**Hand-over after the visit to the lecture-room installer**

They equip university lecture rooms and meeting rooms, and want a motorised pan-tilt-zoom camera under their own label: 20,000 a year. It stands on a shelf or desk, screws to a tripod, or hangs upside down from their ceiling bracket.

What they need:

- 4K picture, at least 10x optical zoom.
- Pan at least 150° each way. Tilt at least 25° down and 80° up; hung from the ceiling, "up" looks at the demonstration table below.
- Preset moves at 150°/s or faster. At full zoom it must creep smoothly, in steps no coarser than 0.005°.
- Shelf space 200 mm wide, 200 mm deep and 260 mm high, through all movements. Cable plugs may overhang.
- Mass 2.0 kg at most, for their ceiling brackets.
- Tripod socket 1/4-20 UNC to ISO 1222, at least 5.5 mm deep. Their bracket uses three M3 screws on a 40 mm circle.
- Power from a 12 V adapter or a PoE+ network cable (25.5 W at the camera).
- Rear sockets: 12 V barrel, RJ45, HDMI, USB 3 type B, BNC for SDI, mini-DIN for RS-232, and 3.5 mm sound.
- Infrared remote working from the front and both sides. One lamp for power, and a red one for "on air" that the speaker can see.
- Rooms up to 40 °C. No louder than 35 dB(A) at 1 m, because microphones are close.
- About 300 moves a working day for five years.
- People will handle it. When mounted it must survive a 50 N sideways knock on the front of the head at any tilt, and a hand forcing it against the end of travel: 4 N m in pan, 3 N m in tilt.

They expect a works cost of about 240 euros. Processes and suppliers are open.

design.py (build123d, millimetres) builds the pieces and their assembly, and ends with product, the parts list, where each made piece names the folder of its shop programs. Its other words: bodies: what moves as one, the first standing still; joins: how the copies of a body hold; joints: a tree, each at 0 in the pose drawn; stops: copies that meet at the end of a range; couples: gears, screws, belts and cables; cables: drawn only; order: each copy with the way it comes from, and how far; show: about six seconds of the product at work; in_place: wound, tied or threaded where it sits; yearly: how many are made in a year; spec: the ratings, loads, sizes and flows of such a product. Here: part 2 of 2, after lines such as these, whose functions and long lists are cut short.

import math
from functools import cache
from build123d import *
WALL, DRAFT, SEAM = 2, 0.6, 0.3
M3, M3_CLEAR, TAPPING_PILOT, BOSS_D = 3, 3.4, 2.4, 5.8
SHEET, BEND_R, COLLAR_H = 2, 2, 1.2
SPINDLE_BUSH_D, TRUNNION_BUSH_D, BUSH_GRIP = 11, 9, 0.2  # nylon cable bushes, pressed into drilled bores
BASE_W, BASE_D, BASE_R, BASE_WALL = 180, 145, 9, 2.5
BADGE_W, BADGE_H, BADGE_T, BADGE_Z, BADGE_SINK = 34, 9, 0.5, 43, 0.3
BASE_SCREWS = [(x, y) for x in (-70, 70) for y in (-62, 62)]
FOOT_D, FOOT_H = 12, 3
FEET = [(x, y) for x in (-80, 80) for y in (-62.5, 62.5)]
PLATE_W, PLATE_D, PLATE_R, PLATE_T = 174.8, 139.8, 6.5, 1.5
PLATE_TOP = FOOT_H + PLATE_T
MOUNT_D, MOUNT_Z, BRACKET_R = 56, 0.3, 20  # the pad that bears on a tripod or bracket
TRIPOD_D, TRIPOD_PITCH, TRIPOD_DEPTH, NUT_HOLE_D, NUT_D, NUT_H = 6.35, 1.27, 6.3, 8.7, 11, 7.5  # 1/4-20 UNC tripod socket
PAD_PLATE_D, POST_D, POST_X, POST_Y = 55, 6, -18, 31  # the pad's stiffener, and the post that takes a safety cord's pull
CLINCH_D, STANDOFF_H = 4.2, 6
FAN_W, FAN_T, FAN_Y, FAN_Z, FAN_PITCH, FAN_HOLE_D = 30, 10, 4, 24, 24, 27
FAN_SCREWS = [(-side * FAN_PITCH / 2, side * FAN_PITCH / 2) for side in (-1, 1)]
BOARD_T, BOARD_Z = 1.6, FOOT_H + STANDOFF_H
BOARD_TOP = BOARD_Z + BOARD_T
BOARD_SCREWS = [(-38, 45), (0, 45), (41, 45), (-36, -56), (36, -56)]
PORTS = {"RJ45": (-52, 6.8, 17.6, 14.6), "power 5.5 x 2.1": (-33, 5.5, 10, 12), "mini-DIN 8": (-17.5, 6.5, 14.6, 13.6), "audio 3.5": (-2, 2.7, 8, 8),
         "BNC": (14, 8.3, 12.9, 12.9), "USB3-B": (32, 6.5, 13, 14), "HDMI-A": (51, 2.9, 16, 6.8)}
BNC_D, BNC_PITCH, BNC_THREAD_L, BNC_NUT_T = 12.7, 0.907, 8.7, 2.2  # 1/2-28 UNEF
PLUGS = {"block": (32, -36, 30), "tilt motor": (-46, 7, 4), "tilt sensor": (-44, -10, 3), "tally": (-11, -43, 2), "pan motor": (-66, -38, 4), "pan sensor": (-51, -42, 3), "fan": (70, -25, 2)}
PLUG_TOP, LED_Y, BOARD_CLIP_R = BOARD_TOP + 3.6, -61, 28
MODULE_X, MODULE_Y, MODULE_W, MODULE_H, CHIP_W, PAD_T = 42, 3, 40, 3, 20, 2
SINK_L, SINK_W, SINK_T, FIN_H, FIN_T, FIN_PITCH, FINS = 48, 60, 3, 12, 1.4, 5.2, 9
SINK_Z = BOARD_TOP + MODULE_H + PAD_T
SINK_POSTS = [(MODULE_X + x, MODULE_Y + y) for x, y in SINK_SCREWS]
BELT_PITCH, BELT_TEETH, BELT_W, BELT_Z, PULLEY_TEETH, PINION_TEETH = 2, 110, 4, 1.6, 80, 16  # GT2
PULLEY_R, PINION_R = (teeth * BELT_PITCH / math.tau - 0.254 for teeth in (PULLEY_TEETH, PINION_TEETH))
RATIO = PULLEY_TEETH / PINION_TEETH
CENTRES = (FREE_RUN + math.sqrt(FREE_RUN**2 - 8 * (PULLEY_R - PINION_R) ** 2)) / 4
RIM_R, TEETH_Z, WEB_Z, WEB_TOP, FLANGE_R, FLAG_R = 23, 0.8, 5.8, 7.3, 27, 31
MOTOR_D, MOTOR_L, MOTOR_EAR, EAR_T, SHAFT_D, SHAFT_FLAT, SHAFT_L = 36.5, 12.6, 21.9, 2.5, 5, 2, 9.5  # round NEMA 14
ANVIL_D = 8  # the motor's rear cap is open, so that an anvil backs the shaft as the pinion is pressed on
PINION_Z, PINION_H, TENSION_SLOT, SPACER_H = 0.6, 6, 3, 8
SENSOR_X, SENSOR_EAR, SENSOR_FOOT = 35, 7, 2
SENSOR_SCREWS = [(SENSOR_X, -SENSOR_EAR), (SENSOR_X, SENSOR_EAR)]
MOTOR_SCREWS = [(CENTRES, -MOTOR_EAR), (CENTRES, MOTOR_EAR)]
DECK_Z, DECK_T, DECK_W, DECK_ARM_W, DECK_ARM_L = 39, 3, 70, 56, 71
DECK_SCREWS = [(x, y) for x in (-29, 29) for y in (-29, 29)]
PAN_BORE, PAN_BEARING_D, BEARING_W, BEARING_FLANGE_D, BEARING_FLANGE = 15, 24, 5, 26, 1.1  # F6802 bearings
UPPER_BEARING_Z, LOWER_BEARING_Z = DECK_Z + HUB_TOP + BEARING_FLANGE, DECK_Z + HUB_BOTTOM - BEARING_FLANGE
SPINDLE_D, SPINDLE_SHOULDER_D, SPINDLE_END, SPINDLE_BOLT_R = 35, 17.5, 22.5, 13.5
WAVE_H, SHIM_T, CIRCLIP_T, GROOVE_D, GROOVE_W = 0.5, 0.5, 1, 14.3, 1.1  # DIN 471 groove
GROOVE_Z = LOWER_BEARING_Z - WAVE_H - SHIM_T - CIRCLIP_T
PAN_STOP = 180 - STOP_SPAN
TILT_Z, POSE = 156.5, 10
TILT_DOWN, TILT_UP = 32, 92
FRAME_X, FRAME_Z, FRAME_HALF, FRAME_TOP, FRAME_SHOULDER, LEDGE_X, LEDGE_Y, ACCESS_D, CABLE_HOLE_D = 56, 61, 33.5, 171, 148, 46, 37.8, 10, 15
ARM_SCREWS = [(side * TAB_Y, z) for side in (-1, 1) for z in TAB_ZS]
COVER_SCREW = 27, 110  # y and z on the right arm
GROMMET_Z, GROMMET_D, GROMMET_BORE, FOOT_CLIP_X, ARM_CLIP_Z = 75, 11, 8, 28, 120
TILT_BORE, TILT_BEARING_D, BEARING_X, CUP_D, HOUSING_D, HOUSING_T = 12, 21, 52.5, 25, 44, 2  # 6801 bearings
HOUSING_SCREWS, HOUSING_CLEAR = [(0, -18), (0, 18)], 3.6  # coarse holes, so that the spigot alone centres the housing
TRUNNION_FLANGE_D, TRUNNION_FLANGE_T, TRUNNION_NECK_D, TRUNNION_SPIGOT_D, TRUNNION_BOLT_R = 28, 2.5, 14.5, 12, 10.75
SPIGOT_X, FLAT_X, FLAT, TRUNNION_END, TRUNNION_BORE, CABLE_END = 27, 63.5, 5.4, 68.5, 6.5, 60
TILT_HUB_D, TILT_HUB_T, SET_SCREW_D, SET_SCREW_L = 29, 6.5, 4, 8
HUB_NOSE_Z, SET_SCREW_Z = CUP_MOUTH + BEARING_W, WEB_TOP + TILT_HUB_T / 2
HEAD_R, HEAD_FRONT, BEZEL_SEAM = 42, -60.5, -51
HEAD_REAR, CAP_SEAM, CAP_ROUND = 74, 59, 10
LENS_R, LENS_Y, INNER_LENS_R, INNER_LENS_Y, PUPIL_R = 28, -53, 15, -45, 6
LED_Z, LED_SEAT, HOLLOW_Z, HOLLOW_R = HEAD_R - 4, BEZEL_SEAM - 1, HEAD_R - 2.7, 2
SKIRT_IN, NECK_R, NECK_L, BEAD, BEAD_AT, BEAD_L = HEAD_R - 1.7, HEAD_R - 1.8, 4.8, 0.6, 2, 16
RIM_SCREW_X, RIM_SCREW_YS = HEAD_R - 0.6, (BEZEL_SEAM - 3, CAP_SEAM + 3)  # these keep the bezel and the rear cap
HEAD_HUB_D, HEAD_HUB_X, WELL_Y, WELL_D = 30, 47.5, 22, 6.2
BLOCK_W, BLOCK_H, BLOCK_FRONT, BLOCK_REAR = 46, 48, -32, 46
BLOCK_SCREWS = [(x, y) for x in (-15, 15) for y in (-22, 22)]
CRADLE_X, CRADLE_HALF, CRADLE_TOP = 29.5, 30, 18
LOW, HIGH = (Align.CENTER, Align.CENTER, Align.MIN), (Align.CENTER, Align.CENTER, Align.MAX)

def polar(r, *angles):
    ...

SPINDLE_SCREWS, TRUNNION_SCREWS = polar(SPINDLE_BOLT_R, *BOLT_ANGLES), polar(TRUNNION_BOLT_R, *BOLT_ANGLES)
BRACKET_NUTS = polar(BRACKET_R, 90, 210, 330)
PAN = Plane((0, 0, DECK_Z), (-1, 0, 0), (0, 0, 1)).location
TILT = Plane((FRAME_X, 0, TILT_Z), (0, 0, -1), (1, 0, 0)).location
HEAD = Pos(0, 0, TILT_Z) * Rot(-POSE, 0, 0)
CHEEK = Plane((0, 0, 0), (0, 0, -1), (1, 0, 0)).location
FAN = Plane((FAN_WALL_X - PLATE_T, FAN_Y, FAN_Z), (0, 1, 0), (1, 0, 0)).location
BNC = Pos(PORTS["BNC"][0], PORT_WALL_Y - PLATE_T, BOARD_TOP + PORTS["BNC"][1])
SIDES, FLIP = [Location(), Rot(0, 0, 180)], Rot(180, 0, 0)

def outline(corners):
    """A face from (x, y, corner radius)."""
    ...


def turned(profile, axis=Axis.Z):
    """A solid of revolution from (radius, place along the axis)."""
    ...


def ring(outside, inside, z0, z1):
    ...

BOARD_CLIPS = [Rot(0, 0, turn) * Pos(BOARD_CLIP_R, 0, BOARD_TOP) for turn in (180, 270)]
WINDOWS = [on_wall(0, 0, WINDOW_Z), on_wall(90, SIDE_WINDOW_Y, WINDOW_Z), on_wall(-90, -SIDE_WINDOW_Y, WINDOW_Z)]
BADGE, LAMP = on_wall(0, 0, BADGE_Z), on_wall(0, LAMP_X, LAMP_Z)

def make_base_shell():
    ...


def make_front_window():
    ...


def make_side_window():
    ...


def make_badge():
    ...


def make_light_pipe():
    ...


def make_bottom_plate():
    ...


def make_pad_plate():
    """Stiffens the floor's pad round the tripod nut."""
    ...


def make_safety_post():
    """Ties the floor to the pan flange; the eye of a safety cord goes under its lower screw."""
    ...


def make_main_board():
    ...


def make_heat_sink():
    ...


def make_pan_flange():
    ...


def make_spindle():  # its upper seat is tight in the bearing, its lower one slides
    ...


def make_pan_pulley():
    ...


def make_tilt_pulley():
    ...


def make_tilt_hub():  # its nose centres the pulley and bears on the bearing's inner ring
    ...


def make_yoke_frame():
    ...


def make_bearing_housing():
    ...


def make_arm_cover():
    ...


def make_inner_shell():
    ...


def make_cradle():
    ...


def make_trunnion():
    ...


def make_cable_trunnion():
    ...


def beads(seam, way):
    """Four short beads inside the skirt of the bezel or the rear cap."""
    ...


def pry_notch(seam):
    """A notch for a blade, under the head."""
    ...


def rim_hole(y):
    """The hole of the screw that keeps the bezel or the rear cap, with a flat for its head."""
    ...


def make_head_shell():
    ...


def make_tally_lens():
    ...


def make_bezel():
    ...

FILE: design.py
def make_rear_cap():
    with BuildPart() as cap:
        with BuildSketch():
            add(outline([(HEAD_R, CAP_SEAM + 0.1, 0), (HEAD_R - 0.3, HEAD_REAR, CAP_ROUND), (0, HEAD_REAR, 0), (0, HEAD_REAR - WALL, 0), (SKIRT_IN - 0.3, HEAD_REAR - WALL, CAP_ROUND - WALL),
                         (SKIRT_IN - 0.05, CAP_SEAM + NECK_L, 0), (SKIRT_IN, CAP_SEAM + 0.1, 0)]))
        revolve(axis=Axis.Y)
        add(beads(CAP_SEAM, 1))
        add([pry_notch(CAP_SEAM), rim_hole(RIM_SCREW_YS[1])], mode=Mode.SUBTRACT)
    return cap.part

# Bought parts


def make_zoom_block():
    baffle = [(LENS_R - 3 - 1.5 * (k + out), LENS_Y + 2.8 + 0.8 * k) for k in range(6) for out in (0, 1)]
    with BuildPart() as block:
        with Locations((0, BLOCK_FRONT, 0)):
            Box(BLOCK_W, BLOCK_REAR - BLOCK_FRONT, BLOCK_H, align=(Align.CENTER, Align.MIN, Align.CENTER))
        add(turned([(0, BLOCK_FRONT), (LENS_R, BLOCK_FRONT), (LENS_R, LENS_Y), (LENS_R - 2, LENS_Y), (LENS_R - 2, LENS_Y + 2), (LENS_R - 3, LENS_Y + 2), *baffle,
                    (INNER_LENS_R + 1, INNER_LENS_Y - 2.5), (INNER_LENS_R, INNER_LENS_Y - 2.5), (INNER_LENS_R, INNER_LENS_Y), (INNER_LENS_R - 3, INNER_LENS_Y),
                    (PUPIL_R, INNER_LENS_Y + 1), (PUPIL_R, INNER_LENS_Y + 3), (0, INNER_LENS_Y + 3)], Axis.Y))
        with Locations(*[(x, y, -BLOCK_H / 2) for x, y in BLOCK_SCREWS]):
            Cylinder(M3 / 2, 6, align=LOW, mode=Mode.SUBTRACT)
    return block.part


def lens(radius, back, edge, bulge):
    with BuildPart() as glass:
        with BuildSketch():
            with BuildLine():
                Polyline((0, back - edge - bulge), (0, back), (radius, back), (radius, back - edge))
                TangentArc((0, back - edge - bulge), (radius, back - edge), tangent=(1, 0))
            make_face()
        revolve(axis=Axis.Y)
    return glass.part


def make_front_lens():
    return lens(LENS_R - 2, LENS_Y + 2, 1, 2.5)


def make_inner_lens():
    return lens(INNER_LENS_R, INNER_LENS_Y, 1.5, 2.5)


def make_motor():
    with BuildPart() as motor:
        Cylinder(MOTOR_D / 2, MOTOR_L, align=HIGH)
        Cylinder(8, 1, align=LOW)
        with BuildSketch():
            SlotCenterToCenter(2 * MOTOR_EAR, 7, rotation=90)
            with Locations((0, -MOTOR_EAR), (0, MOTOR_EAR)):
                Circle(M3 / 2, mode=Mode.SUBTRACT)
        extrude(amount=-EAR_T)
        Hole(SHAFT_D / 2 + 0.05)
        add(ring(ANVIL_D, 0, -MOTOR_L, -MOTOR_L + 1), mode=Mode.SUBTRACT)
    return motor.part


def make_motor_shaft():
    with BuildPart() as shaft:
        add(ring(SHAFT_D, 0, -MOTOR_L + 1.1, SHAFT_L))
        with Locations((SHAFT_FLAT, 0, 1.2)):
            Box(2, SHAFT_D, SHAFT_L, align=(Align.MIN, Align.CENTER, Align.MIN), mode=Mode.SUBTRACT)
    return shaft.part


def make_pinion():
    with BuildPart() as pinion:
        with BuildSketch():
            Circle(PINION_R)
            with PolarLocations(PINION_R - 0.15, PINION_TEETH):
                Circle(0.6, mode=Mode.SUBTRACT)
        extrude(amount=PINION_H)
        add([ring(13, 0, 0, 0.8), ring(13, 0, PINION_H - 0.8, PINION_H)])
        with BuildSketch():
            Circle(SHAFT_D / 2 - 0.01)
            with Locations((SHAFT_FLAT, 0)):
                Rectangle(2, SHAFT_D, align=(Align.MIN, Align.CENTER), mode=Mode.SUBTRACT)
        extrude(amount=PINION_H, mode=Mode.SUBTRACT)
    return pinion.part


def make_belt():  # its teeth are left off
    lean = math.degrees(math.acos((PULLEY_R - PINION_R) / CENTRES))
    with BuildPart() as belt:
        with BuildSketch(Plane.XY.offset(BELT_Z)):
            for back, mode in ((0.65, Mode.ADD), (0, Mode.SUBTRACT)):
                large, small = polar(PULLEY_R + back, -lean, lean), [(CENTRES + x, y) for x, y in polar(PINION_R + back, lean, -lean)]
                with BuildLine():
                    ThreePointArc(large[0], (-PULLEY_R - back, 0), large[1])
                    Line(large[1], small[0])
                    ThreePointArc(small[0], (CENTRES + PINION_R + back, 0), small[1])
                    Line(small[1], large[0])
                make_face(mode=mode)
        extrude(amount=BELT_W)
    return belt.part


def make_sensor():
    with BuildPart() as sensor:
        with Locations((FLANGE_R + 1, 0)):
            Box(11, 6, 10.5, align=(Align.MIN, Align.CENTER, Align.MIN))
        with Locations((FLAG_R + 1, 0, (WEB_Z + WEB_TOP) / 2)):
            Box(10, 6, 3, align=(Align.MAX, Align.CENTER, Align.CENTER), mode=Mode.SUBTRACT)
        with BuildSketch():
            with Locations((SENSOR_X, 0)):
                SlotCenterToCenter(2 * SENSOR_EAR, 6.5, rotation=90)
            with Locations(*SENSOR_SCREWS):
                Circle(1.6, mode=Mode.SUBTRACT)
        extrude(amount=SENSOR_FOOT)
    return sensor.part


def make_video_module():
    with BuildPart() as module:
        Box(MODULE_W, MODULE_W, 1.2, align=LOW)
        Box(CHIP_W, CHIP_W, MODULE_H, align=LOW)
    return module.part


def make_sdi_socket():  # 75 ohm BNC
    with BuildPart() as socket:
        Box(14.6, 14.6, 2 * PORTS["BNC"][1], align=(Align.CENTER, Align.MAX, Align.CENTER))
        add(turned([(0, 0), (BNC_D / 2, 0), (BNC_D / 2, BNC_THREAD_L), (4.8, BNC_THREAD_L), (4.8, 21), (4.1, 21), (4.1, 13), (1, 13), (1, 18), (0, 18)], Axis.Y))
        with Locations((-4.8, 17, 0), (4.8, 17, 0)):
            Cylinder(1, 1.2, rotation=(0, 90, 0))
    return socket.part

def make_sdi_nut():
    with BuildPart() as nut:
        with BuildSketch(Plane.XZ):
            RegularPolygon(14.3 / 2, 6, major_radius=False)
            Circle(BNC_D / 2, mode=Mode.SUBTRACT)
        extrude(amount=-BNC_NUT_T)
    return nut.part


def make_tripod_nut():  # 1/4-20 UNC, closed at the top; its knurled shank bites into the plate
    with BuildPart() as nut:
        add([ring(NUT_HOLE_D + 0.1, 0, 0, PLATE_T), ring(NUT_D, 0, PLATE_T, NUT_H)])
        Cylinder(TRIPOD_D / 2, TRIPOD_DEPTH, align=LOW, mode=Mode.SUBTRACT)
    return nut.part


def make_fan():  # its rotor is drawn standing, in one with the frame
    with BuildPart() as fan:
        with BuildSketch():
            RectangleRounded(FAN_W, FAN_W, 2.5)
            Circle(FAN_W / 2 - 0.8, mode=Mode.SUBTRACT)
            with GridLocations(FAN_PITCH, FAN_PITCH, 2, 2):
                Circle(TAPPING_PILOT / 2, mode=Mode.SUBTRACT)
        extrude(amount=-FAN_T)
        Cylinder(7.5, FAN_T - 0.5, align=HIGH)
        with PolarLocations(10.8, 3):
            Box(7.4, 1.5, 1.2, align=HIGH)
        with Locations((0, 0, -5.5)), PolarLocations(10, 7):
            Box(6.4, 7, 0.6, rotation=(45, 0, 0))
    return fan.part


def make_thermal_pad():
    with BuildPart() as pad:
        Box(CHIP_W, CHIP_W, PAD_T + 0.5, align=LOW)
    return pad.part


def make_led():
    with BuildPart() as led:
        Cylinder(1.9, 1, align=LOW)
        Cylinder(1.5, 5.1, align=LOW)
        fillet(led.edges().sort_by(Axis.Z)[-1], 1.4)
        with Locations((-1.25, 0), (1.25, 0)):
            Box(0.5, 0.5, 4, align=HIGH)
    return led.part


def make_grommet():
    with BuildPart() as grommet:
        add(ring(GROMMET_D + 3, GROMMET_BORE, -SHEET - 1.2, 1.2))
        add(ring(GROMMET_D + 4, GROMMET_D, -SHEET, 0), mode=Mode.SUBTRACT)
    return grommet.part


def make_cable_clip():
    with BuildPart() as clip:
        Box(12, 14, 1, align=LOW)
        with BuildSketch(Plane.YZ):
            with Locations((0, 2.5)):
                RectangleRounded(9, 5, 1.8)
                RectangleRounded(7, 3.1, 1, mode=Mode.SUBTRACT)
        extrude(amount=2.5, both=True)
    return clip.part


def make_circlip():
    with BuildPart() as clip:
        with BuildSketch():
            with Locations((-0.4, 0)):
                Circle(GROOVE_D / 2 + 1.8)
            with Locations((GROOVE_D / 2 + 1.4, 0)):
                RectangleRounded(4, 8, 1.5)
                Rectangle(6, 1.5, mode=Mode.SUBTRACT)
            Circle(GROOVE_D / 2, mode=Mode.SUBTRACT)
        extrude(amount=CIRCLIP_T)
    return clip.part


def cable_bush(d):
    """A bush of d with a round lip, whose flange is small enough for the bearings to pass over it."""
    with BuildPart() as bush:
        add([ring(d, d - 1, 0, 6), ring(d + 2.5, d - 1, -1, 0)])
        fillet(bush.edges().group_by(Axis.Z)[0].sort_by(SortBy.LENGTH)[0], 0.9)
    return bush.part


def screw(length, d=M3, head_d=5.6, head_h=2.4):
    with BuildPart() as part:
        Cylinder(head_d / 2, head_h, align=LOW)
        fillet(part.edges().sort_by(Axis.Z)[-1], head_h * 0.55)
        Cylinder(d / 2, length, align=HIGH)
    return part.part


def at(places, z, frame=Location(), flip=False):
    return [frame * Pos(x, y, z) * (FLIP if flip else Location()) for x, y in places]


if __name__ == "__main__":
    m3x6, m3x8, m3x14, button, tapping = screw(6), screw(8), screw(14), screw(6, M3, 5.7, 1.65), screw(9.5, 2.9, 5.5)
    side_window, cover, inner, half, housing = make_side_window(), make_arm_cover(), make_inner_shell(), make_head_shell(), make_bearing_housing()
    motor, shaft, pinion, belt, sensor = make_motor(), make_motor_shaft(), make_pinion(), make_belt(), make_sensor()
    foot = turned([(0, 0), (FOOT_D / 2, 0), (FOOT_D / 2 - 1, -FOOT_H), (0, -FOOT_H)])
    insert, standoff, clinch_nut = ring(4, M3, -5, 0), ring(CLINCH_D, M3, 0, STANDOFF_H), ring(6.3, M3, 0, 1.5) + ring(CLINCH_D, M3, -0.9, 0)
    pan_inner, tilt_inner, tilt_outer = ring(17.9, PAN_BORE, 0, BEARING_W), ring(14.9, TILT_BORE, 0, BEARING_W), ring(TILT_BEARING_D, 15.4, 0, BEARING_W)

    pan_outer = turned([(9.1, 0), (BEARING_FLANGE_D / 2, 0), (BEARING_FLANGE_D / 2, BEARING_FLANGE), (PAN_BEARING_D / 2, BEARING_FLANGE), (PAN_BEARING_D / 2, BEARING_W), (9.1, BEARING_W)])
    pan_bearings = [Pos(0, 0, UPPER_BEARING_Z) * FLIP, Pos(0, 0, LOWER_BEARING_Z)]
    motors = [PAN * Pos(CENTRES, 0, -DECK_T), TILT * Pos(CENTRES, 0, SPACER_H) * FLIP]
    grommet, cable_clip, short_tapping = make_grommet(), make_cable_clip(), screw(6.5, 2.9, 5.5)
    cable_clips = [*(side * Pos(FOOT_CLIP_X, 0, FRAME_Z + SHEET) for side in SIDES), SIDES[1] * Pos(FRAME_X, 0, ARM_CLIP_Z) * CHEEK, *BOARD_CLIPS]
    cheeks = [HEAD * side * CHEEK for side in SIDES]
    assembly = Compound(children=[
        Location() * make_base_shell(),  # Base shell-1
        WINDOWS[0] * make_front_window(),  # Front window-1
        *[place * side_window for place in WINDOWS[1:]],  # Side window
        BADGE * Pos(0, 0, -BADGE_SINK) * make_badge(),  # Badge-1
        Pos(LAMP.position) * make_light_pipe(),  # Light pipe-1
        *[place * insert for place in at(BASE_SCREWS, PLATE_TOP, flip=True)],  # Insert
        Location() * make_bottom_plate(),  # Bottom plate-1
        Pos(0, 0, MOUNT_Z + PLATE_T) * make_pad_plate(),  # Pad plate-1
        Pos(0, 0, MOUNT_Z) * make_tripod_nut(),  # Tripod nut-1
        *[place * clinch_nut for place in at(BRACKET_NUTS, MOUNT_Z + PLATE_T)],  # Bracket nut
        FAN * make_fan(),  # Fan-1
        *[place * tapping for place in at(FAN_SCREWS, PLATE_T, FAN)],  # Fan screw
        *[place * standoff for place in at(BOARD_SCREWS + SINK_POSTS, FOOT_H)],  # Standoff
        *[place * foot for place in at(FEET, FOOT_H)],  # Foot
        *[place * button for place in at([*BASE_SCREWS, (POST_X, POST_Y)], FOOT_H, flip=True)],  # Base screw
        Pos(0, 0, BOARD_Z) * make_main_board(),  # Main board-1
        *[place * m3x6 for place in at(BOARD_SCREWS, BOARD_TOP)],  # Board screw
        Pos(MODULE_X, MODULE_Y, BOARD_TOP) * make_video_module(),  # Video module-1
        BNC * make_sdi_socket(),  # SDI socket-1
        BNC * Pos(0, PLATE_T, 0) * make_sdi_nut(),  # SDI nut-1
        Pos(MODULE_X, MODULE_Y, BOARD_TOP + MODULE_H - 0.5) * make_thermal_pad(),  # Thermal pad-1
        *[place * ring(6, 3.2, 0, SINK_Z - BOARD_TOP) for place in at(SINK_POSTS, BOARD_TOP)],  # Sink spacer
        Pos(MODULE_X, MODULE_Y, SINK_Z) * make_heat_sink(),  # Heat sink-1
        *[place * m3x14 for place in at(SINK_POSTS, SINK_Z + SINK_T)],  # Sink screw
        PAN * make_pan_flange(),  # Pan flange-1
        Pos(POST_X, POST_Y, PLATE_TOP) * make_safety_post(),  # Safety post-1
        Pos(POST_X, POST_Y, DECK_Z) * m3x8,  # Post screw-1
        *[place * tapping for place in at(DECK_SCREWS, -DECK_T, PAN, flip=True)],  # Flange screw
        *[place * pan_outer for place in pan_bearings],  # Pan bearing outer
        *[place * pan_inner for place in pan_bearings],  # Pan bearing inner
        Location() * make_spindle(),  # Spindle-1
        PAN * make_pan_pulley(),  # Pan pulley-1
        *[place * m3x8 for place in at(SPINDLE_SCREWS, WEB_Z, PAN, flip=True)],  # Pulley screw
        Pos(0, 0, LOWER_BEARING_Z) * ring(17.9, PAN_BORE + 0.2, -WAVE_H, 0),  # Wave washer-1
        Pos(0, 0, GROOVE_Z + CIRCLIP_T) * ring(21, PAN_BORE + 0.1, 0, SHIM_T),  # Shim-1
        Pos(0, 0, GROOVE_Z) * make_circlip(),  # Circlip-1
        Pos(0, 0, SPINDLE_END) * cable_bush(SPINDLE_BUSH_D),  # Spindle bush-1
        *[place * motor for place in motors],  # Motor
        *[place * shaft for place in motors],  # Motor shaft
        *[drive * Pos(CENTRES, 0, PINION_Z) * pinion for drive in (PAN, TILT)],  # Pinion
        *[drive * belt for drive in (PAN, TILT)],  # Belt
        *[drive * sensor for drive in (PAN, TILT)],  # Home sensor
        *[place * m3x6 for drive in (PAN, TILT) for place in at(SENSOR_SCREWS, SENSOR_FOOT, drive)],  # Sensor screw
        *[place * m3x6 for place in at(MOTOR_SCREWS, 0, PAN)],  # Pan motor screw
        *[place * ring(6, 3.2, 0, SPACER_H) for place in at(MOTOR_SCREWS, 0, TILT)],  # Motor spacer
        *[place * m3x14 for place in at(MOTOR_SCREWS, -SHEET, TILT, flip=True)],  # Tilt motor screw
        Location() * make_yoke_frame(),  # Yoke frame-1
        *[place * m3x8 for place in at(SPINDLE_SCREWS, FRAME_Z + SHEET - DECK_Z, PAN)],  # Frame screw
        *[side * Pos(FRAME_X, 0, GROMMET_Z) * CHEEK * grommet for side in SIDES],  # Grommet
        *[place * cable_clip for place in cable_clips],  # Cable clip
        *[side * TILT * housing for side in SIDES],  # Bearing housing
        *[place * m3x6 for side in SIDES for place in at(HOUSING_SCREWS, HOUSING_T, side * TILT)],  # Housing screw
        *[cheek * Pos(0, 0, BEARING_X) * tilt_outer for cheek in cheeks],  # Tilt bearing outer
        *[cheek * Pos(0, 0, BEARING_X) * tilt_inner for cheek in cheeks],  # Tilt bearing inner
        cheeks[0] * Pos(0, 0, FRAME_X) * make_tilt_pulley(),  # Tilt pulley-1
        cheeks[0] * Pos(0, 0, FRAME_X) * make_tilt_hub(),  # Tilt hub-1
        *[place * button for place in at(TRUNNION_SCREWS, FRAME_X + WEB_Z, cheeks[0], flip=True)],  # Hub screw
        cheeks[0] * Pos(FLAT + SET_SCREW_L, 0, FRAME_X + SET_SCREW_Z) * CHEEK * ring(SET_SCREW_D, 0, -SET_SCREW_L, 0),  # Set screw-1
        *[side * cover for side in SIDES],  # Arm cover
        *[side * Pos(FRAME_X + WALL, *COVER_SCREW) * CHEEK * m3x6 for side in SIDES],  # Cover screw
        *[side * Pos(FRAME_X + WALL, y, z) * CHEEK * m3x6 for side in SIDES for y, z in ARM_SCREWS],  # Arm screw
        *[side * inner for side in SIDES],  # Inner shell
        HEAD * make_cradle(),  # Cradle-1
        cheeks[0] * make_trunnion(),  # Trunnion-1
        cheeks[1] * make_cable_trunnion(),  # Cable trunnion-1
        cheeks[1] * Pos(0, 0, CABLE_END) * FLIP * cable_bush(TRUNNION_BUSH_D),  # Trunnion bush-1
        *[place * m3x6 for cheek in cheeks for place in at(TRUNNION_SCREWS, CRADLE_X + TRUNNION_FLANGE_T, cheek)],  # Trunnion screw
        HEAD * make_zoom_block(),  # Zoom block-1
        HEAD * make_front_lens(),  # Front lens-1
        HEAD * make_inner_lens(),  # Inner lens-1
        *[place * m3x6 for place in at(BLOCK_SCREWS, -BLOCK_H / 2 - SHEET, HEAD, flip=True)],  # Block screw
        *[HEAD * Rot(0, turn, 0) * half for turn in (0, 180)],  # Head shell
        *[place * m3x6 for cheek in cheeks for place in at([(0, -WELL_Y), (0, WELL_Y)], CRADLE_X + WALL, cheek)],  # Shell screw
        HEAD * make_bezel(),  # Bezel-1
        HEAD * make_tally_lens(),  # Tally lens-1
        HEAD * Pos(0, LED_SEAT + 1, LED_Z) * Rot(90, 0, 0) * make_led(),  # Tally LED-1
        HEAD * make_rear_cap(),  # Rear cap-1
        *[HEAD * Pos(RIM_SCREW_X, y, 0) * CHEEK * short_tapping for y in RIM_SCREW_YS],  # Rim screw
    ])

BLACK, SMOKE = "#1c1f20 plastic", "#0a0a0c plastic"  # the smoked windows pass infrared; the tally lens is milky
MADE = {"Base shell": ("PC-ABS", BLACK), "Front window": ("PC", SMOKE), "Side window": ("PC", SMOKE), "Badge": ("PC", "#26292b plastic"), "Light pipe": ("PC", "#5aa0ff plastic"),
        "Bottom plate": ("galvanised steel S250GD", "black paint"), "Pad plate": ("galvanised steel S250GD", "black paint"), "Safety post": ("free-cutting steel 11SMnPb30", "blackened steel"), "Main board": ("FR4", "green plastic"), "Heat sink": ("aluminium 6063-T6", "black anodised aluminium"),
        "Pan flange": ("aluminium A380", "aluminium"), "Spindle": ("aluminium 6061-T6", "aluminium"), "Pan pulley": ("PBT-GF30", "black plastic"), "Tilt pulley": ("PBT-GF30", "black plastic"),
        "Yoke frame": ("galvanised steel S250GD", "zinc steel"), "Bearing housing": ("PBT-GF30", "black plastic"), "Arm cover": ("PC-ABS", BLACK), "Inner shell": ("PC-ABS", BLACK),
        "Cradle": ("aluminium 5754-H111", "aluminium"), "Trunnion": ("free-cutting steel 11SMnPb30", "blackened steel"), "Head shell": ("PC-ABS", BLACK), "Bezel": ("PC-ABS", BLACK),
        "Tally lens": ("PC", "#e8808a plastic"), "Rear cap": ("PC-ABS", BLACK), "Tilt hub": ("aluminium 6061-T6", "aluminium"), "Cable trunnion": ("free-cutting steel 11SMnPb30", "blackened steel")}
# The M3 screws of the pan drive, yoke and head have a locking patch.
STANDARD = {"ISO7045 M3x6": ["Board screw", "Sensor screw", "Pan motor screw", "Housing screw", "Trunnion screw", "Block screw", "Shell screw", "Arm screw", "Cover screw"], "ISO7045 M3x8": ["Pulley screw", "Frame screw", "Post screw"],
            "ISO7045 M3x14": ["Tilt motor screw", "Sink screw"], "ISO7380 M3x6": ["Base screw", "Hub screw"], "ISO4026 M4x8": ["Set screw"], "TAPPING 2.9x9.5": ["Flange screw", "Fan screw"], "TAPPING 2.9x6.5": ["Rim screw"],
            "INSERT M3x5": ["Insert"], "STANDOFF M3x6": ["Standoff"], "CLINCH M3": ["Bracket nut"], "FOOT 12x3": ["Foot"], "LED 3": ["Tally LED"], "BEARING 6801": ["Tilt bearing outer", "Tilt bearing inner"]}
STEPPER, BLOCK, FLANGED = "stepper motor NEMA 14 round 36 x 12.6, 0.9 deg, 12 V driver, 0.5 A, 14 ohm, 40 N mm", "zoom camera block 12x 4K, 3.9 to 46.8 mm, 4-lane MIPI, 12 V 3.5 W", "flanged ball bearing F6802 15 x 24 x 5, flange 26 x 1.1"


def bought(name, material, finish, grams, **more):
    return {"bought": name, "material": material, "finish": finish, "grams": grams, **more}


def thread(d, pitch, start, end, male=False):
    return {"male": male, "d": d, "pitch": pitch, "from": start, "to": end}


def copies(name, last, first=1):
    return [f"{name}-{k}" for k in range(first, last + 1)]


def put(names, way, travel=30):
    return {"put": [names] if isinstance(names, str) else names, "from": list(way), "travel": travel}


def group(name, *steps):
    return {"group": name, "steps": list(steps)}


def lead(d, finish, *legs):
    """A cable through legs of (body, its place, points); it runs on smoothly at each point."""
    points = [(body, (place * Pos(p)).position) for body, place, some in legs for p in some]
    near = [(points[max(k - 1, 0)][1], p, points[min(k + 1, len(points) - 1)][1]) for k, (_, p) in enumerate(points)]
    ways = [sum((v.normalized() for v in (p - a, b - p) if v.length), Vector()).normalized() for a, p, b in near]
    return {"d": d, "finish": finish, "through": [[body, list(p), list(way)] for (body, p), way in zip(points, ways)]}


def from_arm(side, y, bore, *onward):
    """The legs from an arm through its grommet and clip, down the spindle at bore, in a wide bend to a clip on the board, and onward to its plug."""
    (u, v), floor, clip = bore, FRAME_Z + SHEET + 2.5, BOARD_CLIPS[side < 0]
    across = [(FRAME_X + 4, GROMMET_Z), (FRAME_X - 5, GROMMET_Z), (43, floor + 2), (FOOT_CLIP_X + 3, floor), (FOOT_CLIP_X - 3, floor), (SPINDLE_BOLT_R, floor + 1.6)]
    return [("yoke", Location(), [*((side * r, y, z) for r, z in across), (u + side * 3, v, floor + 1), (u, v, FRAME_Z - 2)]),
            ("base", Location(), [(u, v, SPINDLE_END + 8), (u, v, SPINDLE_END + 1)]),
            ("base", clip, [(6 - BOARD_CLIP_R, -y, 5), (14 - BOARD_CLIP_R, -y, 2.5), (-3, -y, 2.5), (3, -y, 2.5)]), ("base", Location(), onward)]


def down_left_arm(y, z, lane):
    """The legs through the cable trunnion, in a slack loop to the clip, and down that arm in a lane."""
    loop = [(-CABLE_END + 4, y, TILT_Z + z), (-CABLE_END - 1, y, TILT_Z + z), (-CABLE_END - 10, lane, TILT_Z - 9), (-CABLE_END - 7, lane, TILT_Z - 22)]
    run = [(-FRAME_X - 2.5, lane, ARM_CLIP_Z + 4), (-FRAME_X - 2.5, lane, ARM_CLIP_Z - 4), (-FRAME_X - 10, lane, GROMMET_Z + 10)]
    return [("head", HEAD, [(-SPIGOT_X, y, z), (-CRADLE_X - 10, y, z)]), ("yoke", Location(), loop + run)]


def to_plug(name, shift=0):
    x, y, _ = PLUGS[name]
    return [(x + shift, y, PLUG_TOP + 5), (x + shift, y, PLUG_TOP)]


UP, DOWN, RIGHT, LEFT, FRONT, REAR = (0, 0, 1), (0, 0, -1), (1, 0, 0), (-1, 0, 0), (0, -1, 0), (0, 1, 0)
HEAD_UP, AIM = (0, math.sin(math.radians(POSE)), math.cos(math.radians(POSE))), (0, -math.cos(math.radians(POSE)), math.sin(math.radians(POSE)))
HEAD_DOWN, HEAD_BACK = [-v for v in HEAD_UP], [-v for v in AIM]
BLOCK_X, BLOCK_Y, _ = PLUGS["block"]
TILT_RANGE = [-TILT_DOWN - POSE, TILT_UP - POSE]

product = {
    "name": "Pan-tilt-zoom camera",
    "yearly": 20000,

    "pieces": {
        **{name: {"folder": name.lower().replace(" ", "_"), "material": material, "finish": finish} for name, (material, finish) in MADE.items()},
        **{name: {"bought": size} for size, names in STANDARD.items() for name in names},
        "Zoom block": bought(BLOCK, "PC", "#101114 plastic", 210, threads=[thread(M3, 0.5, [x, y, -BLOCK_H / 2], [x, y, 6 - BLOCK_H / 2]) for x, y in BLOCK_SCREWS]),
        "Front lens": bought(BLOCK, "glass", "#14141c clear", 12),
        "Inner lens": bought(BLOCK, "glass", "#14141c clear", 4),
        "Motor": bought(STEPPER, "steel", "blackened steel", 55, threads=[thread(M3, 0.5, [0, y, 0], [0, y, -EAR_T]) for _, y in MOTOR_SCREWS]),
        "Motor shaft": bought(STEPPER, "steel", "steel", 3),
        "Pinion": bought("timing pinion GT2, 16 teeth, 4 wide, D bore 5", "aluminium", "aluminium", 1),
        "Belt": bought("timing belt GT2 220 x 4, glass cord", "rubber", "black rubber", 1.2),
        "Home sensor": bought("slotted optical sensor with amplifier and 3-core lead, 3 mm gap, 3.3 V 10 mA", "PC", "black plastic", 2),
        "Pan bearing outer": bought(FLANGED, "steel", "steel", 5),
        "Pan bearing inner": bought(FLANGED, "steel", "steel", 3),
        "Wave washer": bought("wave washer 15.2 x 17.9, free height 1.2, 50 N at 0.5", "spring steel", "steel", 0.2),  # drawn flat, at its fitted height
        "Shim": bought("shim ring DIN 988 15 x 21 x 0.5", "steel", "steel", 0.7),
        "Circlip": bought("circlip DIN 471 15 x 1", "spring steel", "blackened steel", 0.7, flexible=True),
        "Spindle bush": bought("flanged nylon cable bush 10 x 11 x 6, flange 13.5", "PA6", "white plastic", 0.2),
        "Trunnion bush": bought("flanged nylon cable bush 8 x 9 x 6, flange 11.5", "PA6", "white plastic", 0.2),
        "Tripod nut": bought("blind self-clinching nut 1/4-20 UNC", "steel", "zinc steel", 3.5, threads=[thread(TRIPOD_D, TRIPOD_PITCH, [0, 0, 0], [0, 0, TRIPOD_DEPTH])]),
        "Fan": bought("fan 30 x 30 x 10, 5 V 0.4 W, 1.5 l/s", "PBT-GF30", "black plastic", 7),
        "Motor spacer": bought("spacer 6 x 3.2 x 8", "aluminium", "aluminium", 0.4),
        "Sink spacer": bought("spacer 6 x 3.2 x 5", "aluminium", "aluminium", 0.2),
        "Video module": bought("4K video encoder system-on-module 40 x 40, castellated, 5 V 4 W", "FR4", "#14301c plastic", 9),
        "Grommet": bought("rubber grommet 8 x 11, groove 2", "rubber", "black rubber", 0.4),
        "Cable clip": bought("self-adhesive cable clamp 12 x 14", "PA6", "white plastic", 0.3),
        "SDI socket": bought("BNC socket 75 ohm, right-angle, for boards", "brass", "nickel", 14, threads=[thread(BNC_D, BNC_PITCH, [0, 0, 0], [0, BNC_THREAD_L, 0], male=True)]),
        "SDI nut": bought("panel nut 1/2-28 UNEF", "brass", "nickel", 1, threads=[thread(BNC_D, BNC_PITCH, [0, 0, 0], [0, BNC_NUT_T, 0])]),
        "Thermal pad": bought("thermal pad 20 x 20 x 2.5", "silicone", "grey rubber", 2),  # squeezed to 2
    },
    "bodies": {
        "base": ["Base shell-1"],
        "pan rotor": ["Motor shaft-1", "Pinion-1"],
        "yoke": ["Spindle-1", "Pan pulley-1", "Wave washer-1", "Shim-1", "Circlip-1", "Spindle bush-1", "Yoke frame-1", "Motor-2", "Belt-2", "Home sensor-2", *copies("Sensor screw", 4, 3), *copies("Pulley screw", 3), *copies("Frame screw", 3),
                 *copies("Housing screw", 4), *copies("Arm screw", 8), *copies("Cover screw", 2), *copies("Grommet", 2), *copies("Cable clip", 3),
                 *[c for name in ("Pan bearing inner", "Motor spacer", "Tilt motor screw", "Bearing housing", "Tilt bearing outer", "Arm cover", "Inner shell") for c in copies(name, 2)]],
        "tilt rotor": ["Motor shaft-2", "Pinion-2"],
        "head": ["Cradle-1", "Zoom block-1", "Front lens-1", "Inner lens-1", "Bezel-1", "Tally lens-1", "Tally LED-1", "Rear cap-1", "Tilt pulley-1", "Tilt hub-1", "Set screw-1", "Trunnion-1", "Cable trunnion-1", "Trunnion bush-1",
                 *copies("Hub screw", 3), *copies("Head shell", 2), *copies("Tilt bearing inner", 2), *copies("Trunnion screw", 6), *copies("Block screw", 4), *copies("Shell screw", 4), *copies("Rim screw", 2)],
    },

    "joins": [
        *[[c, "Base shell-1", "glue"] for c in ["Front window-1", *copies("Side window", 2), "Badge-1", "Light pipe-1"]],
        *[[c, "Base shell-1", "press"] for c in copies("Insert", 4)],  # knurled, and pushed in hot
        *[[c, "Bottom plate-1", "press"] for c in ["Tripod nut-1", *copies("Bracket nut", 3), *copies("Standoff", 7)]],  # the sheet flows into their clinching grooves
        *[[c, "Bottom plate-1", "glue"] for c in ["Pad plate-1", *copies("Foot", 4)]],
        *[[c, "Yoke frame-1", "glue"] for c in copies("Cable clip", 3)],
        *[[c, "Main board-1", "glue"] for c in copies("Cable clip", 5, 4)],
        ["Circlip-1", "Spindle-1", "snap"], ["Spindle bush-1", "Spindle-1", "press"], ["Trunnion bush-1", "Cable trunnion-1", "press"],
        ["Pan bearing inner-1", "Spindle-1", "press"],
        ["Pan bearing inner-2", "Spindle-1", "glue"],  # the wave washer slides it up against its balls, and retaining compound sets it there
        ["Thermal pad-1", "Heat sink-1", "glue"],  # it clings by its own tack
        ["Video module-1", "Main board-1", "solder"], ["SDI socket-1", "Main board-1", "solder"],
        ["Front lens-1", "Zoom block-1", "glue"], ["Inner lens-1", "Zoom block-1", "glue"],  # they come mounted in the block
        ["Tally lens-1", "Bezel-1", "glue"], ["Tally LED-1", "Bezel-1", "glue"],
        *[join for k in (1, 2) for join in (
            [f"Pan bearing outer-{k}", "Pan flange-1", "press"], [f"Pinion-{k}", f"Motor shaft-{k}", "press"],
            [f"Tilt bearing outer-{k}", f"Bearing housing-{k}", "press"],
            ["Arm cover-1", f"Inner shell-{k}", "snap"], ["Arm cover-2", f"Inner shell-{k}", "snap"], ["Bezel-1", f"Head shell-{k}", "snap"], ["Rear cap-1", f"Head shell-{k}", "snap"])],
    ],
    "joints": [  # from stop to stop; the controller keeps to 170 degrees each way, 30 down and 90 up
        {"name": "pan motor", "type": "hinge", "on": "base", "moves": "pan rotor", "at": [-CENTRES, 0, DECK_Z], "axis": UP, "range": [-PAN_STOP * RATIO, PAN_STOP * RATIO]},
        {"name": "pan", "type": "hinge", "on": "base", "moves": "yoke", "at": [0, 0, DECK_Z], "axis": UP, "range": [-PAN_STOP, PAN_STOP]},
        {"name": "tilt motor", "type": "hinge", "on": "yoke", "moves": "tilt rotor", "at": [FRAME_X, 0, TILT_Z - CENTRES], "axis": LEFT, "range": [a * RATIO for a in TILT_RANGE]},
        {"name": "tilt", "type": "hinge", "on": "yoke", "moves": "head", "at": [0, 0, TILT_Z], "axis": LEFT, "range": TILT_RANGE},
    ],
    "couples": [{"follows": "pan", "drive": "pan motor", "between": ["Pan pulley-1", "Pinion-1"], "belt": "Belt-1"},
                {"follows": "tilt", "drive": "tilt motor", "between": ["Tilt pulley-1", "Pinion-2"], "belt": "Belt-2"}],
    "stops": [*[{"joint": "pan", "at": a, "between": ["Pan pulley-1", "Pan flange-1"]} for a in (-PAN_STOP, PAN_STOP)],
              *[{"joint": "tilt", "at": a, "between": ["Tilt pulley-1", "Bearing housing-1"]} for a in TILT_RANGE]],
    "cables": [  # their plugs, and the slack that lets the bottom plate come off, are left out
        # The block's lead is a sleeved bundle of 30 micro-coaxial wires; its flat plug, 5 x 1.5 seen end-on, passes bushes and grommet.
        lead(3, "black rubber", ("head", HEAD, [(-BLOCK_W / 2, -0.8, 0)]), *down_left_arm(-0.8, 0, -1.5),
             *from_arm(-1, -1.5, (-0.5, -2.4), (BLOCK_X - 24, BLOCK_Y - 10, PLUG_TOP), (BLOCK_X - 8, BLOCK_Y - 13, PLUG_TOP), (BLOCK_X, BLOCK_Y - 2, BOARD_TOP + 1.5))),
        *[lead(0.8, colour, ("head", HEAD, [(pin * 1.25, LED_SEAT + 5, LED_Z), (pin * 1.25 - 3, -42, 34), (-20, -26 + pin, 28), (-25.5, -8 + pin, 19), (-24.5, 1.8, 4 + pin)]),
               *down_left_arm(1.8, pin * 0.6, 1.5 + pin * 0.5), *from_arm(-1, 1.5 + pin * 0.5, (-3, pin * 0.5 - 1.5), *to_plug("tally", pin * 0.6)))
          for pin, colour in ((1, "red plastic"), (-1, "black plastic"))],
        *[lead(1.6, colour, ("yoke", TILT, [(CENTRES + MOTOR_D / 2, y, 15), (CENTRES + MOTOR_D / 2 + 4, y, 13)]), *from_arm(1, y, (0, y + 0.8), *to_plug("tilt motor", y - 1.5)))
          for y, colour in ((0.6, "green plastic"), (2.4, "blue plastic"))],  # a twisted pair for each winding
        lead(2, "grey plastic", ("yoke", TILT, [(SENSOR_X + 1, -3, 9), (SENSOR_X + 2, -14, 11), (CENTRES, -22, 14), (CENTRES + 21, -12, 11)]), *from_arm(1, -1.5, (2.4, 0), *to_plug("tilt sensor"))),
        *[lead(1, f"{colour} plastic", ("base", Pos(1.25 * (k - 1.5), 0), [(-CENTRES, -MOTOR_D / 2, 28), (-CENTRES - 4, -25, 28), *to_plug("pan motor")]))
          for k, colour in enumerate(("black", "green", "blue", "red"))],
        lead(2, "grey plastic", ("base", Location(), [(-SENSOR_X - 1, -3, DECK_Z + 8.5), (-40, -20, DECK_Z + 8), (-48, -36, DECK_Z), *to_plug("pan sensor")])),
        *[lead(1, colour, ("base", FAN, [(-FAN_W / 2, pin * 0.6, -FAN_T / 2), (-FAN_W / 2 - 5, pin * 0.6, -FAN_T / 2)]), ("base", Location(), to_plug("fan", pin * 0.6)))
          for pin, colour in ((1, "red plastic"), (-1, "black plastic"))],
    ],
    "order": [
        group("front", {"put": ["Bezel-1"]}, put("Tally lens-1", AIM), put("Tally LED-1", HEAD_BACK)),
        *[group(f"housing {k}", {"put": [f"Bearing housing-{k}"]}, put([f"Tilt bearing outer-{k}", f"Tilt bearing inner-{k}"], way)) for k, way in ((1, LEFT), (2, RIGHT))],
        group("tilt pulley", {"put": ["Tilt hub-1"]}, put("Tilt pulley-1", LEFT), put(copies("Hub screw", 3), LEFT)),
        group("cable trunnion", {"put": ["Cable trunnion-1"]}, put("Trunnion bush-1", LEFT)),
        group("head", {"put": ["Cradle-1"]}, put("Trunnion-1", RIGHT), put("@cable trunnion", LEFT), put(copies("Trunnion screw", 3), RIGHT, 45), put(copies("Trunnion screw", 6, 4), LEFT, 45),
              put(["Zoom block-1", "Front lens-1", "Inner lens-1"], HEAD_UP, 60), put(copies("Block screw", 4), HEAD_DOWN),
              put("Head shell-1", RIGHT, 75), put("Head shell-2", LEFT, 75), put(copies("Shell screw", 2), RIGHT, 45), put(copies("Shell screw", 4, 3), LEFT, 45),
              put("@front", AIM), put("Rear cap-1", HEAD_BACK), put(copies("Rim screw", 2), RIGHT)),
        *[group(f"motor {k}", {"put": [f"Motor-{k}", f"Motor shaft-{k}"]}, put(f"Pinion-{k}", way)) for k, way in ((1, UP), (2, LEFT))],
        group("spindle", {"put": ["Spindle-1"]}, put("Spindle bush-1", DOWN), put("Pan pulley-1", DOWN), put(copies("Pulley screw", 3), DOWN)),
        group("pan drive", {"put": ["Pan flange-1"]}, put("Safety post-1", DOWN), put("Post screw-1", UP), put(["Pan bearing outer-1", "Pan bearing inner-1"], UP), put("@spindle", UP, 40),  # a sleeve backs the inner ring from below
              put(["Pan bearing outer-2", "Pan bearing inner-2"], DOWN), put("Wave washer-1", DOWN), put("Shim-1", DOWN), put("Circlip-1", DOWN), put("@motor 1", DOWN), put(copies("Pan motor screw", 2), UP),
              {"put": ["Home sensor-1"], "path": [[-7, 0, 0], [0, 0, 20]]}, put(copies("Sensor screw", 2), UP), {"put": ["Belt-1"], "in_place": "wound"}),  # the endless belt is looped on, then the motor is drawn back and screwed fast
        group("board", {"put": ["Main board-1"]}, put(["Video module-1", "SDI socket-1", *copies("Cable clip", 5, 4)], UP)),
        group("sink", {"put": ["Heat sink-1"]}, put("Thermal pad-1", DOWN)),
        group("floor", {"put": ["Bottom plate-1"]}, put("Pad plate-1", UP), put(["Tripod nut-1", *copies("Bracket nut", 3)], UP), put(copies("Standoff", 7), DOWN), put("Fan-1", LEFT), put(copies("Fan screw", 2), RIGHT),
              {"put": ["@board"], "path": [[0, -9, 0], [0, 0, 1.3], [0, -15, 0], [0, 0, 40]]}, put("SDI nut-1", REAR), put(copies("Board screw", 5), UP),
              put(copies("Sink spacer", 2), UP), put("@sink", UP), put(copies("Sink screw", 2), UP)),
        {"put": ["Base shell-1"]}, put(copies("Insert", 4), DOWN),
        *[{"put": [c], "path": [list(way), [0, 0, -50]]} for c, way in (("Front window-1", (0, 6, 0)), ("Side window-1", (-6, 0, 0)), ("Side window-2", (6, 0, 0)), ("Light pipe-1", (0, 6, 0)))],
        put("@pan drive", DOWN, 70), put(copies("Flange screw", 4), DOWN, 45),
        put("Yoke frame-1", UP), put(copies("Frame screw", 3), UP),
        put("Grommet-1", RIGHT), put("Grommet-2", LEFT), put(copies("Cable clip", 2), UP), put("Cable clip-3", LEFT),
        put("@head", UP, 60), put("@housing 1", RIGHT), put("@housing 2", LEFT),  # a rest carries the head until both housings are in
        put(copies("Housing screw", 2), RIGHT), put(copies("Housing screw", 4, 3), LEFT),
        put("@tilt pulley", RIGHT), put("Set screw-1", HEAD_DOWN, 12),
        {"put": ["Home sensor-2"], "path": [[0, 0, -7], [30, 0, 0]]}, put(copies("Sensor screw", 4, 3), RIGHT),
        put(copies("Motor spacer", 2), RIGHT), put("@motor 2", RIGHT), {"put": ["Belt-2"], "in_place": "wound"},  # the pinion goes into the belt's loop as the motor is offered up
        put(copies("Tilt motor screw", 2), LEFT, 20),
        put("Inner shell-1", FRONT, 80), put("Inner shell-2", REAR, 80), put(copies("Arm screw", 4), RIGHT), put(copies("Arm screw", 8, 5), LEFT),
        put("Arm cover-1", RIGHT, 90), put("Arm cover-2", LEFT, 90), put("Cover screw-1", RIGHT, 45), put("Cover screw-2", LEFT, 45),
        put("@floor", DOWN, 40), put(copies("Base screw", 5), DOWN), put(copies("Foot", 4), DOWN), put("Badge-1", FRONT),
    ],
    "show": [{"light": True, "seconds": 0.5}, {"move": {"pan motor": 90 * RATIO, "tilt motor": -30 * RATIO}, "seconds": 1.5}, {"move": {"pan motor": -90 * RATIO, "tilt motor": 50 * RATIO}, "seconds": 2.5},
             {"move": {"pan motor": 0, "tilt motor": 0}, "seconds": 1.5}],
    "spec": {"volts": 12, "watts": 18, "size": [BASE_W, None, None], "mates": [["Tripod nut-1", "1/4-20"]],
             "loads": [{"joint": "pan", "newton_metres": 4}, {"joint": "tilt", "newton_metres": 3}, {"on": "Bezel-1", "newtons": 50, "way": RIGHT}],  # a hand against the stops, and a knock
             "work": [{"drive": f"{axis} motor", "by": "motor", "out": axis, "travel": travel, "newtons": 100, "rated": 29} for axis, travel in (("pan", 340), ("tilt", 120))]},  # the motors run at 0.36 A
}
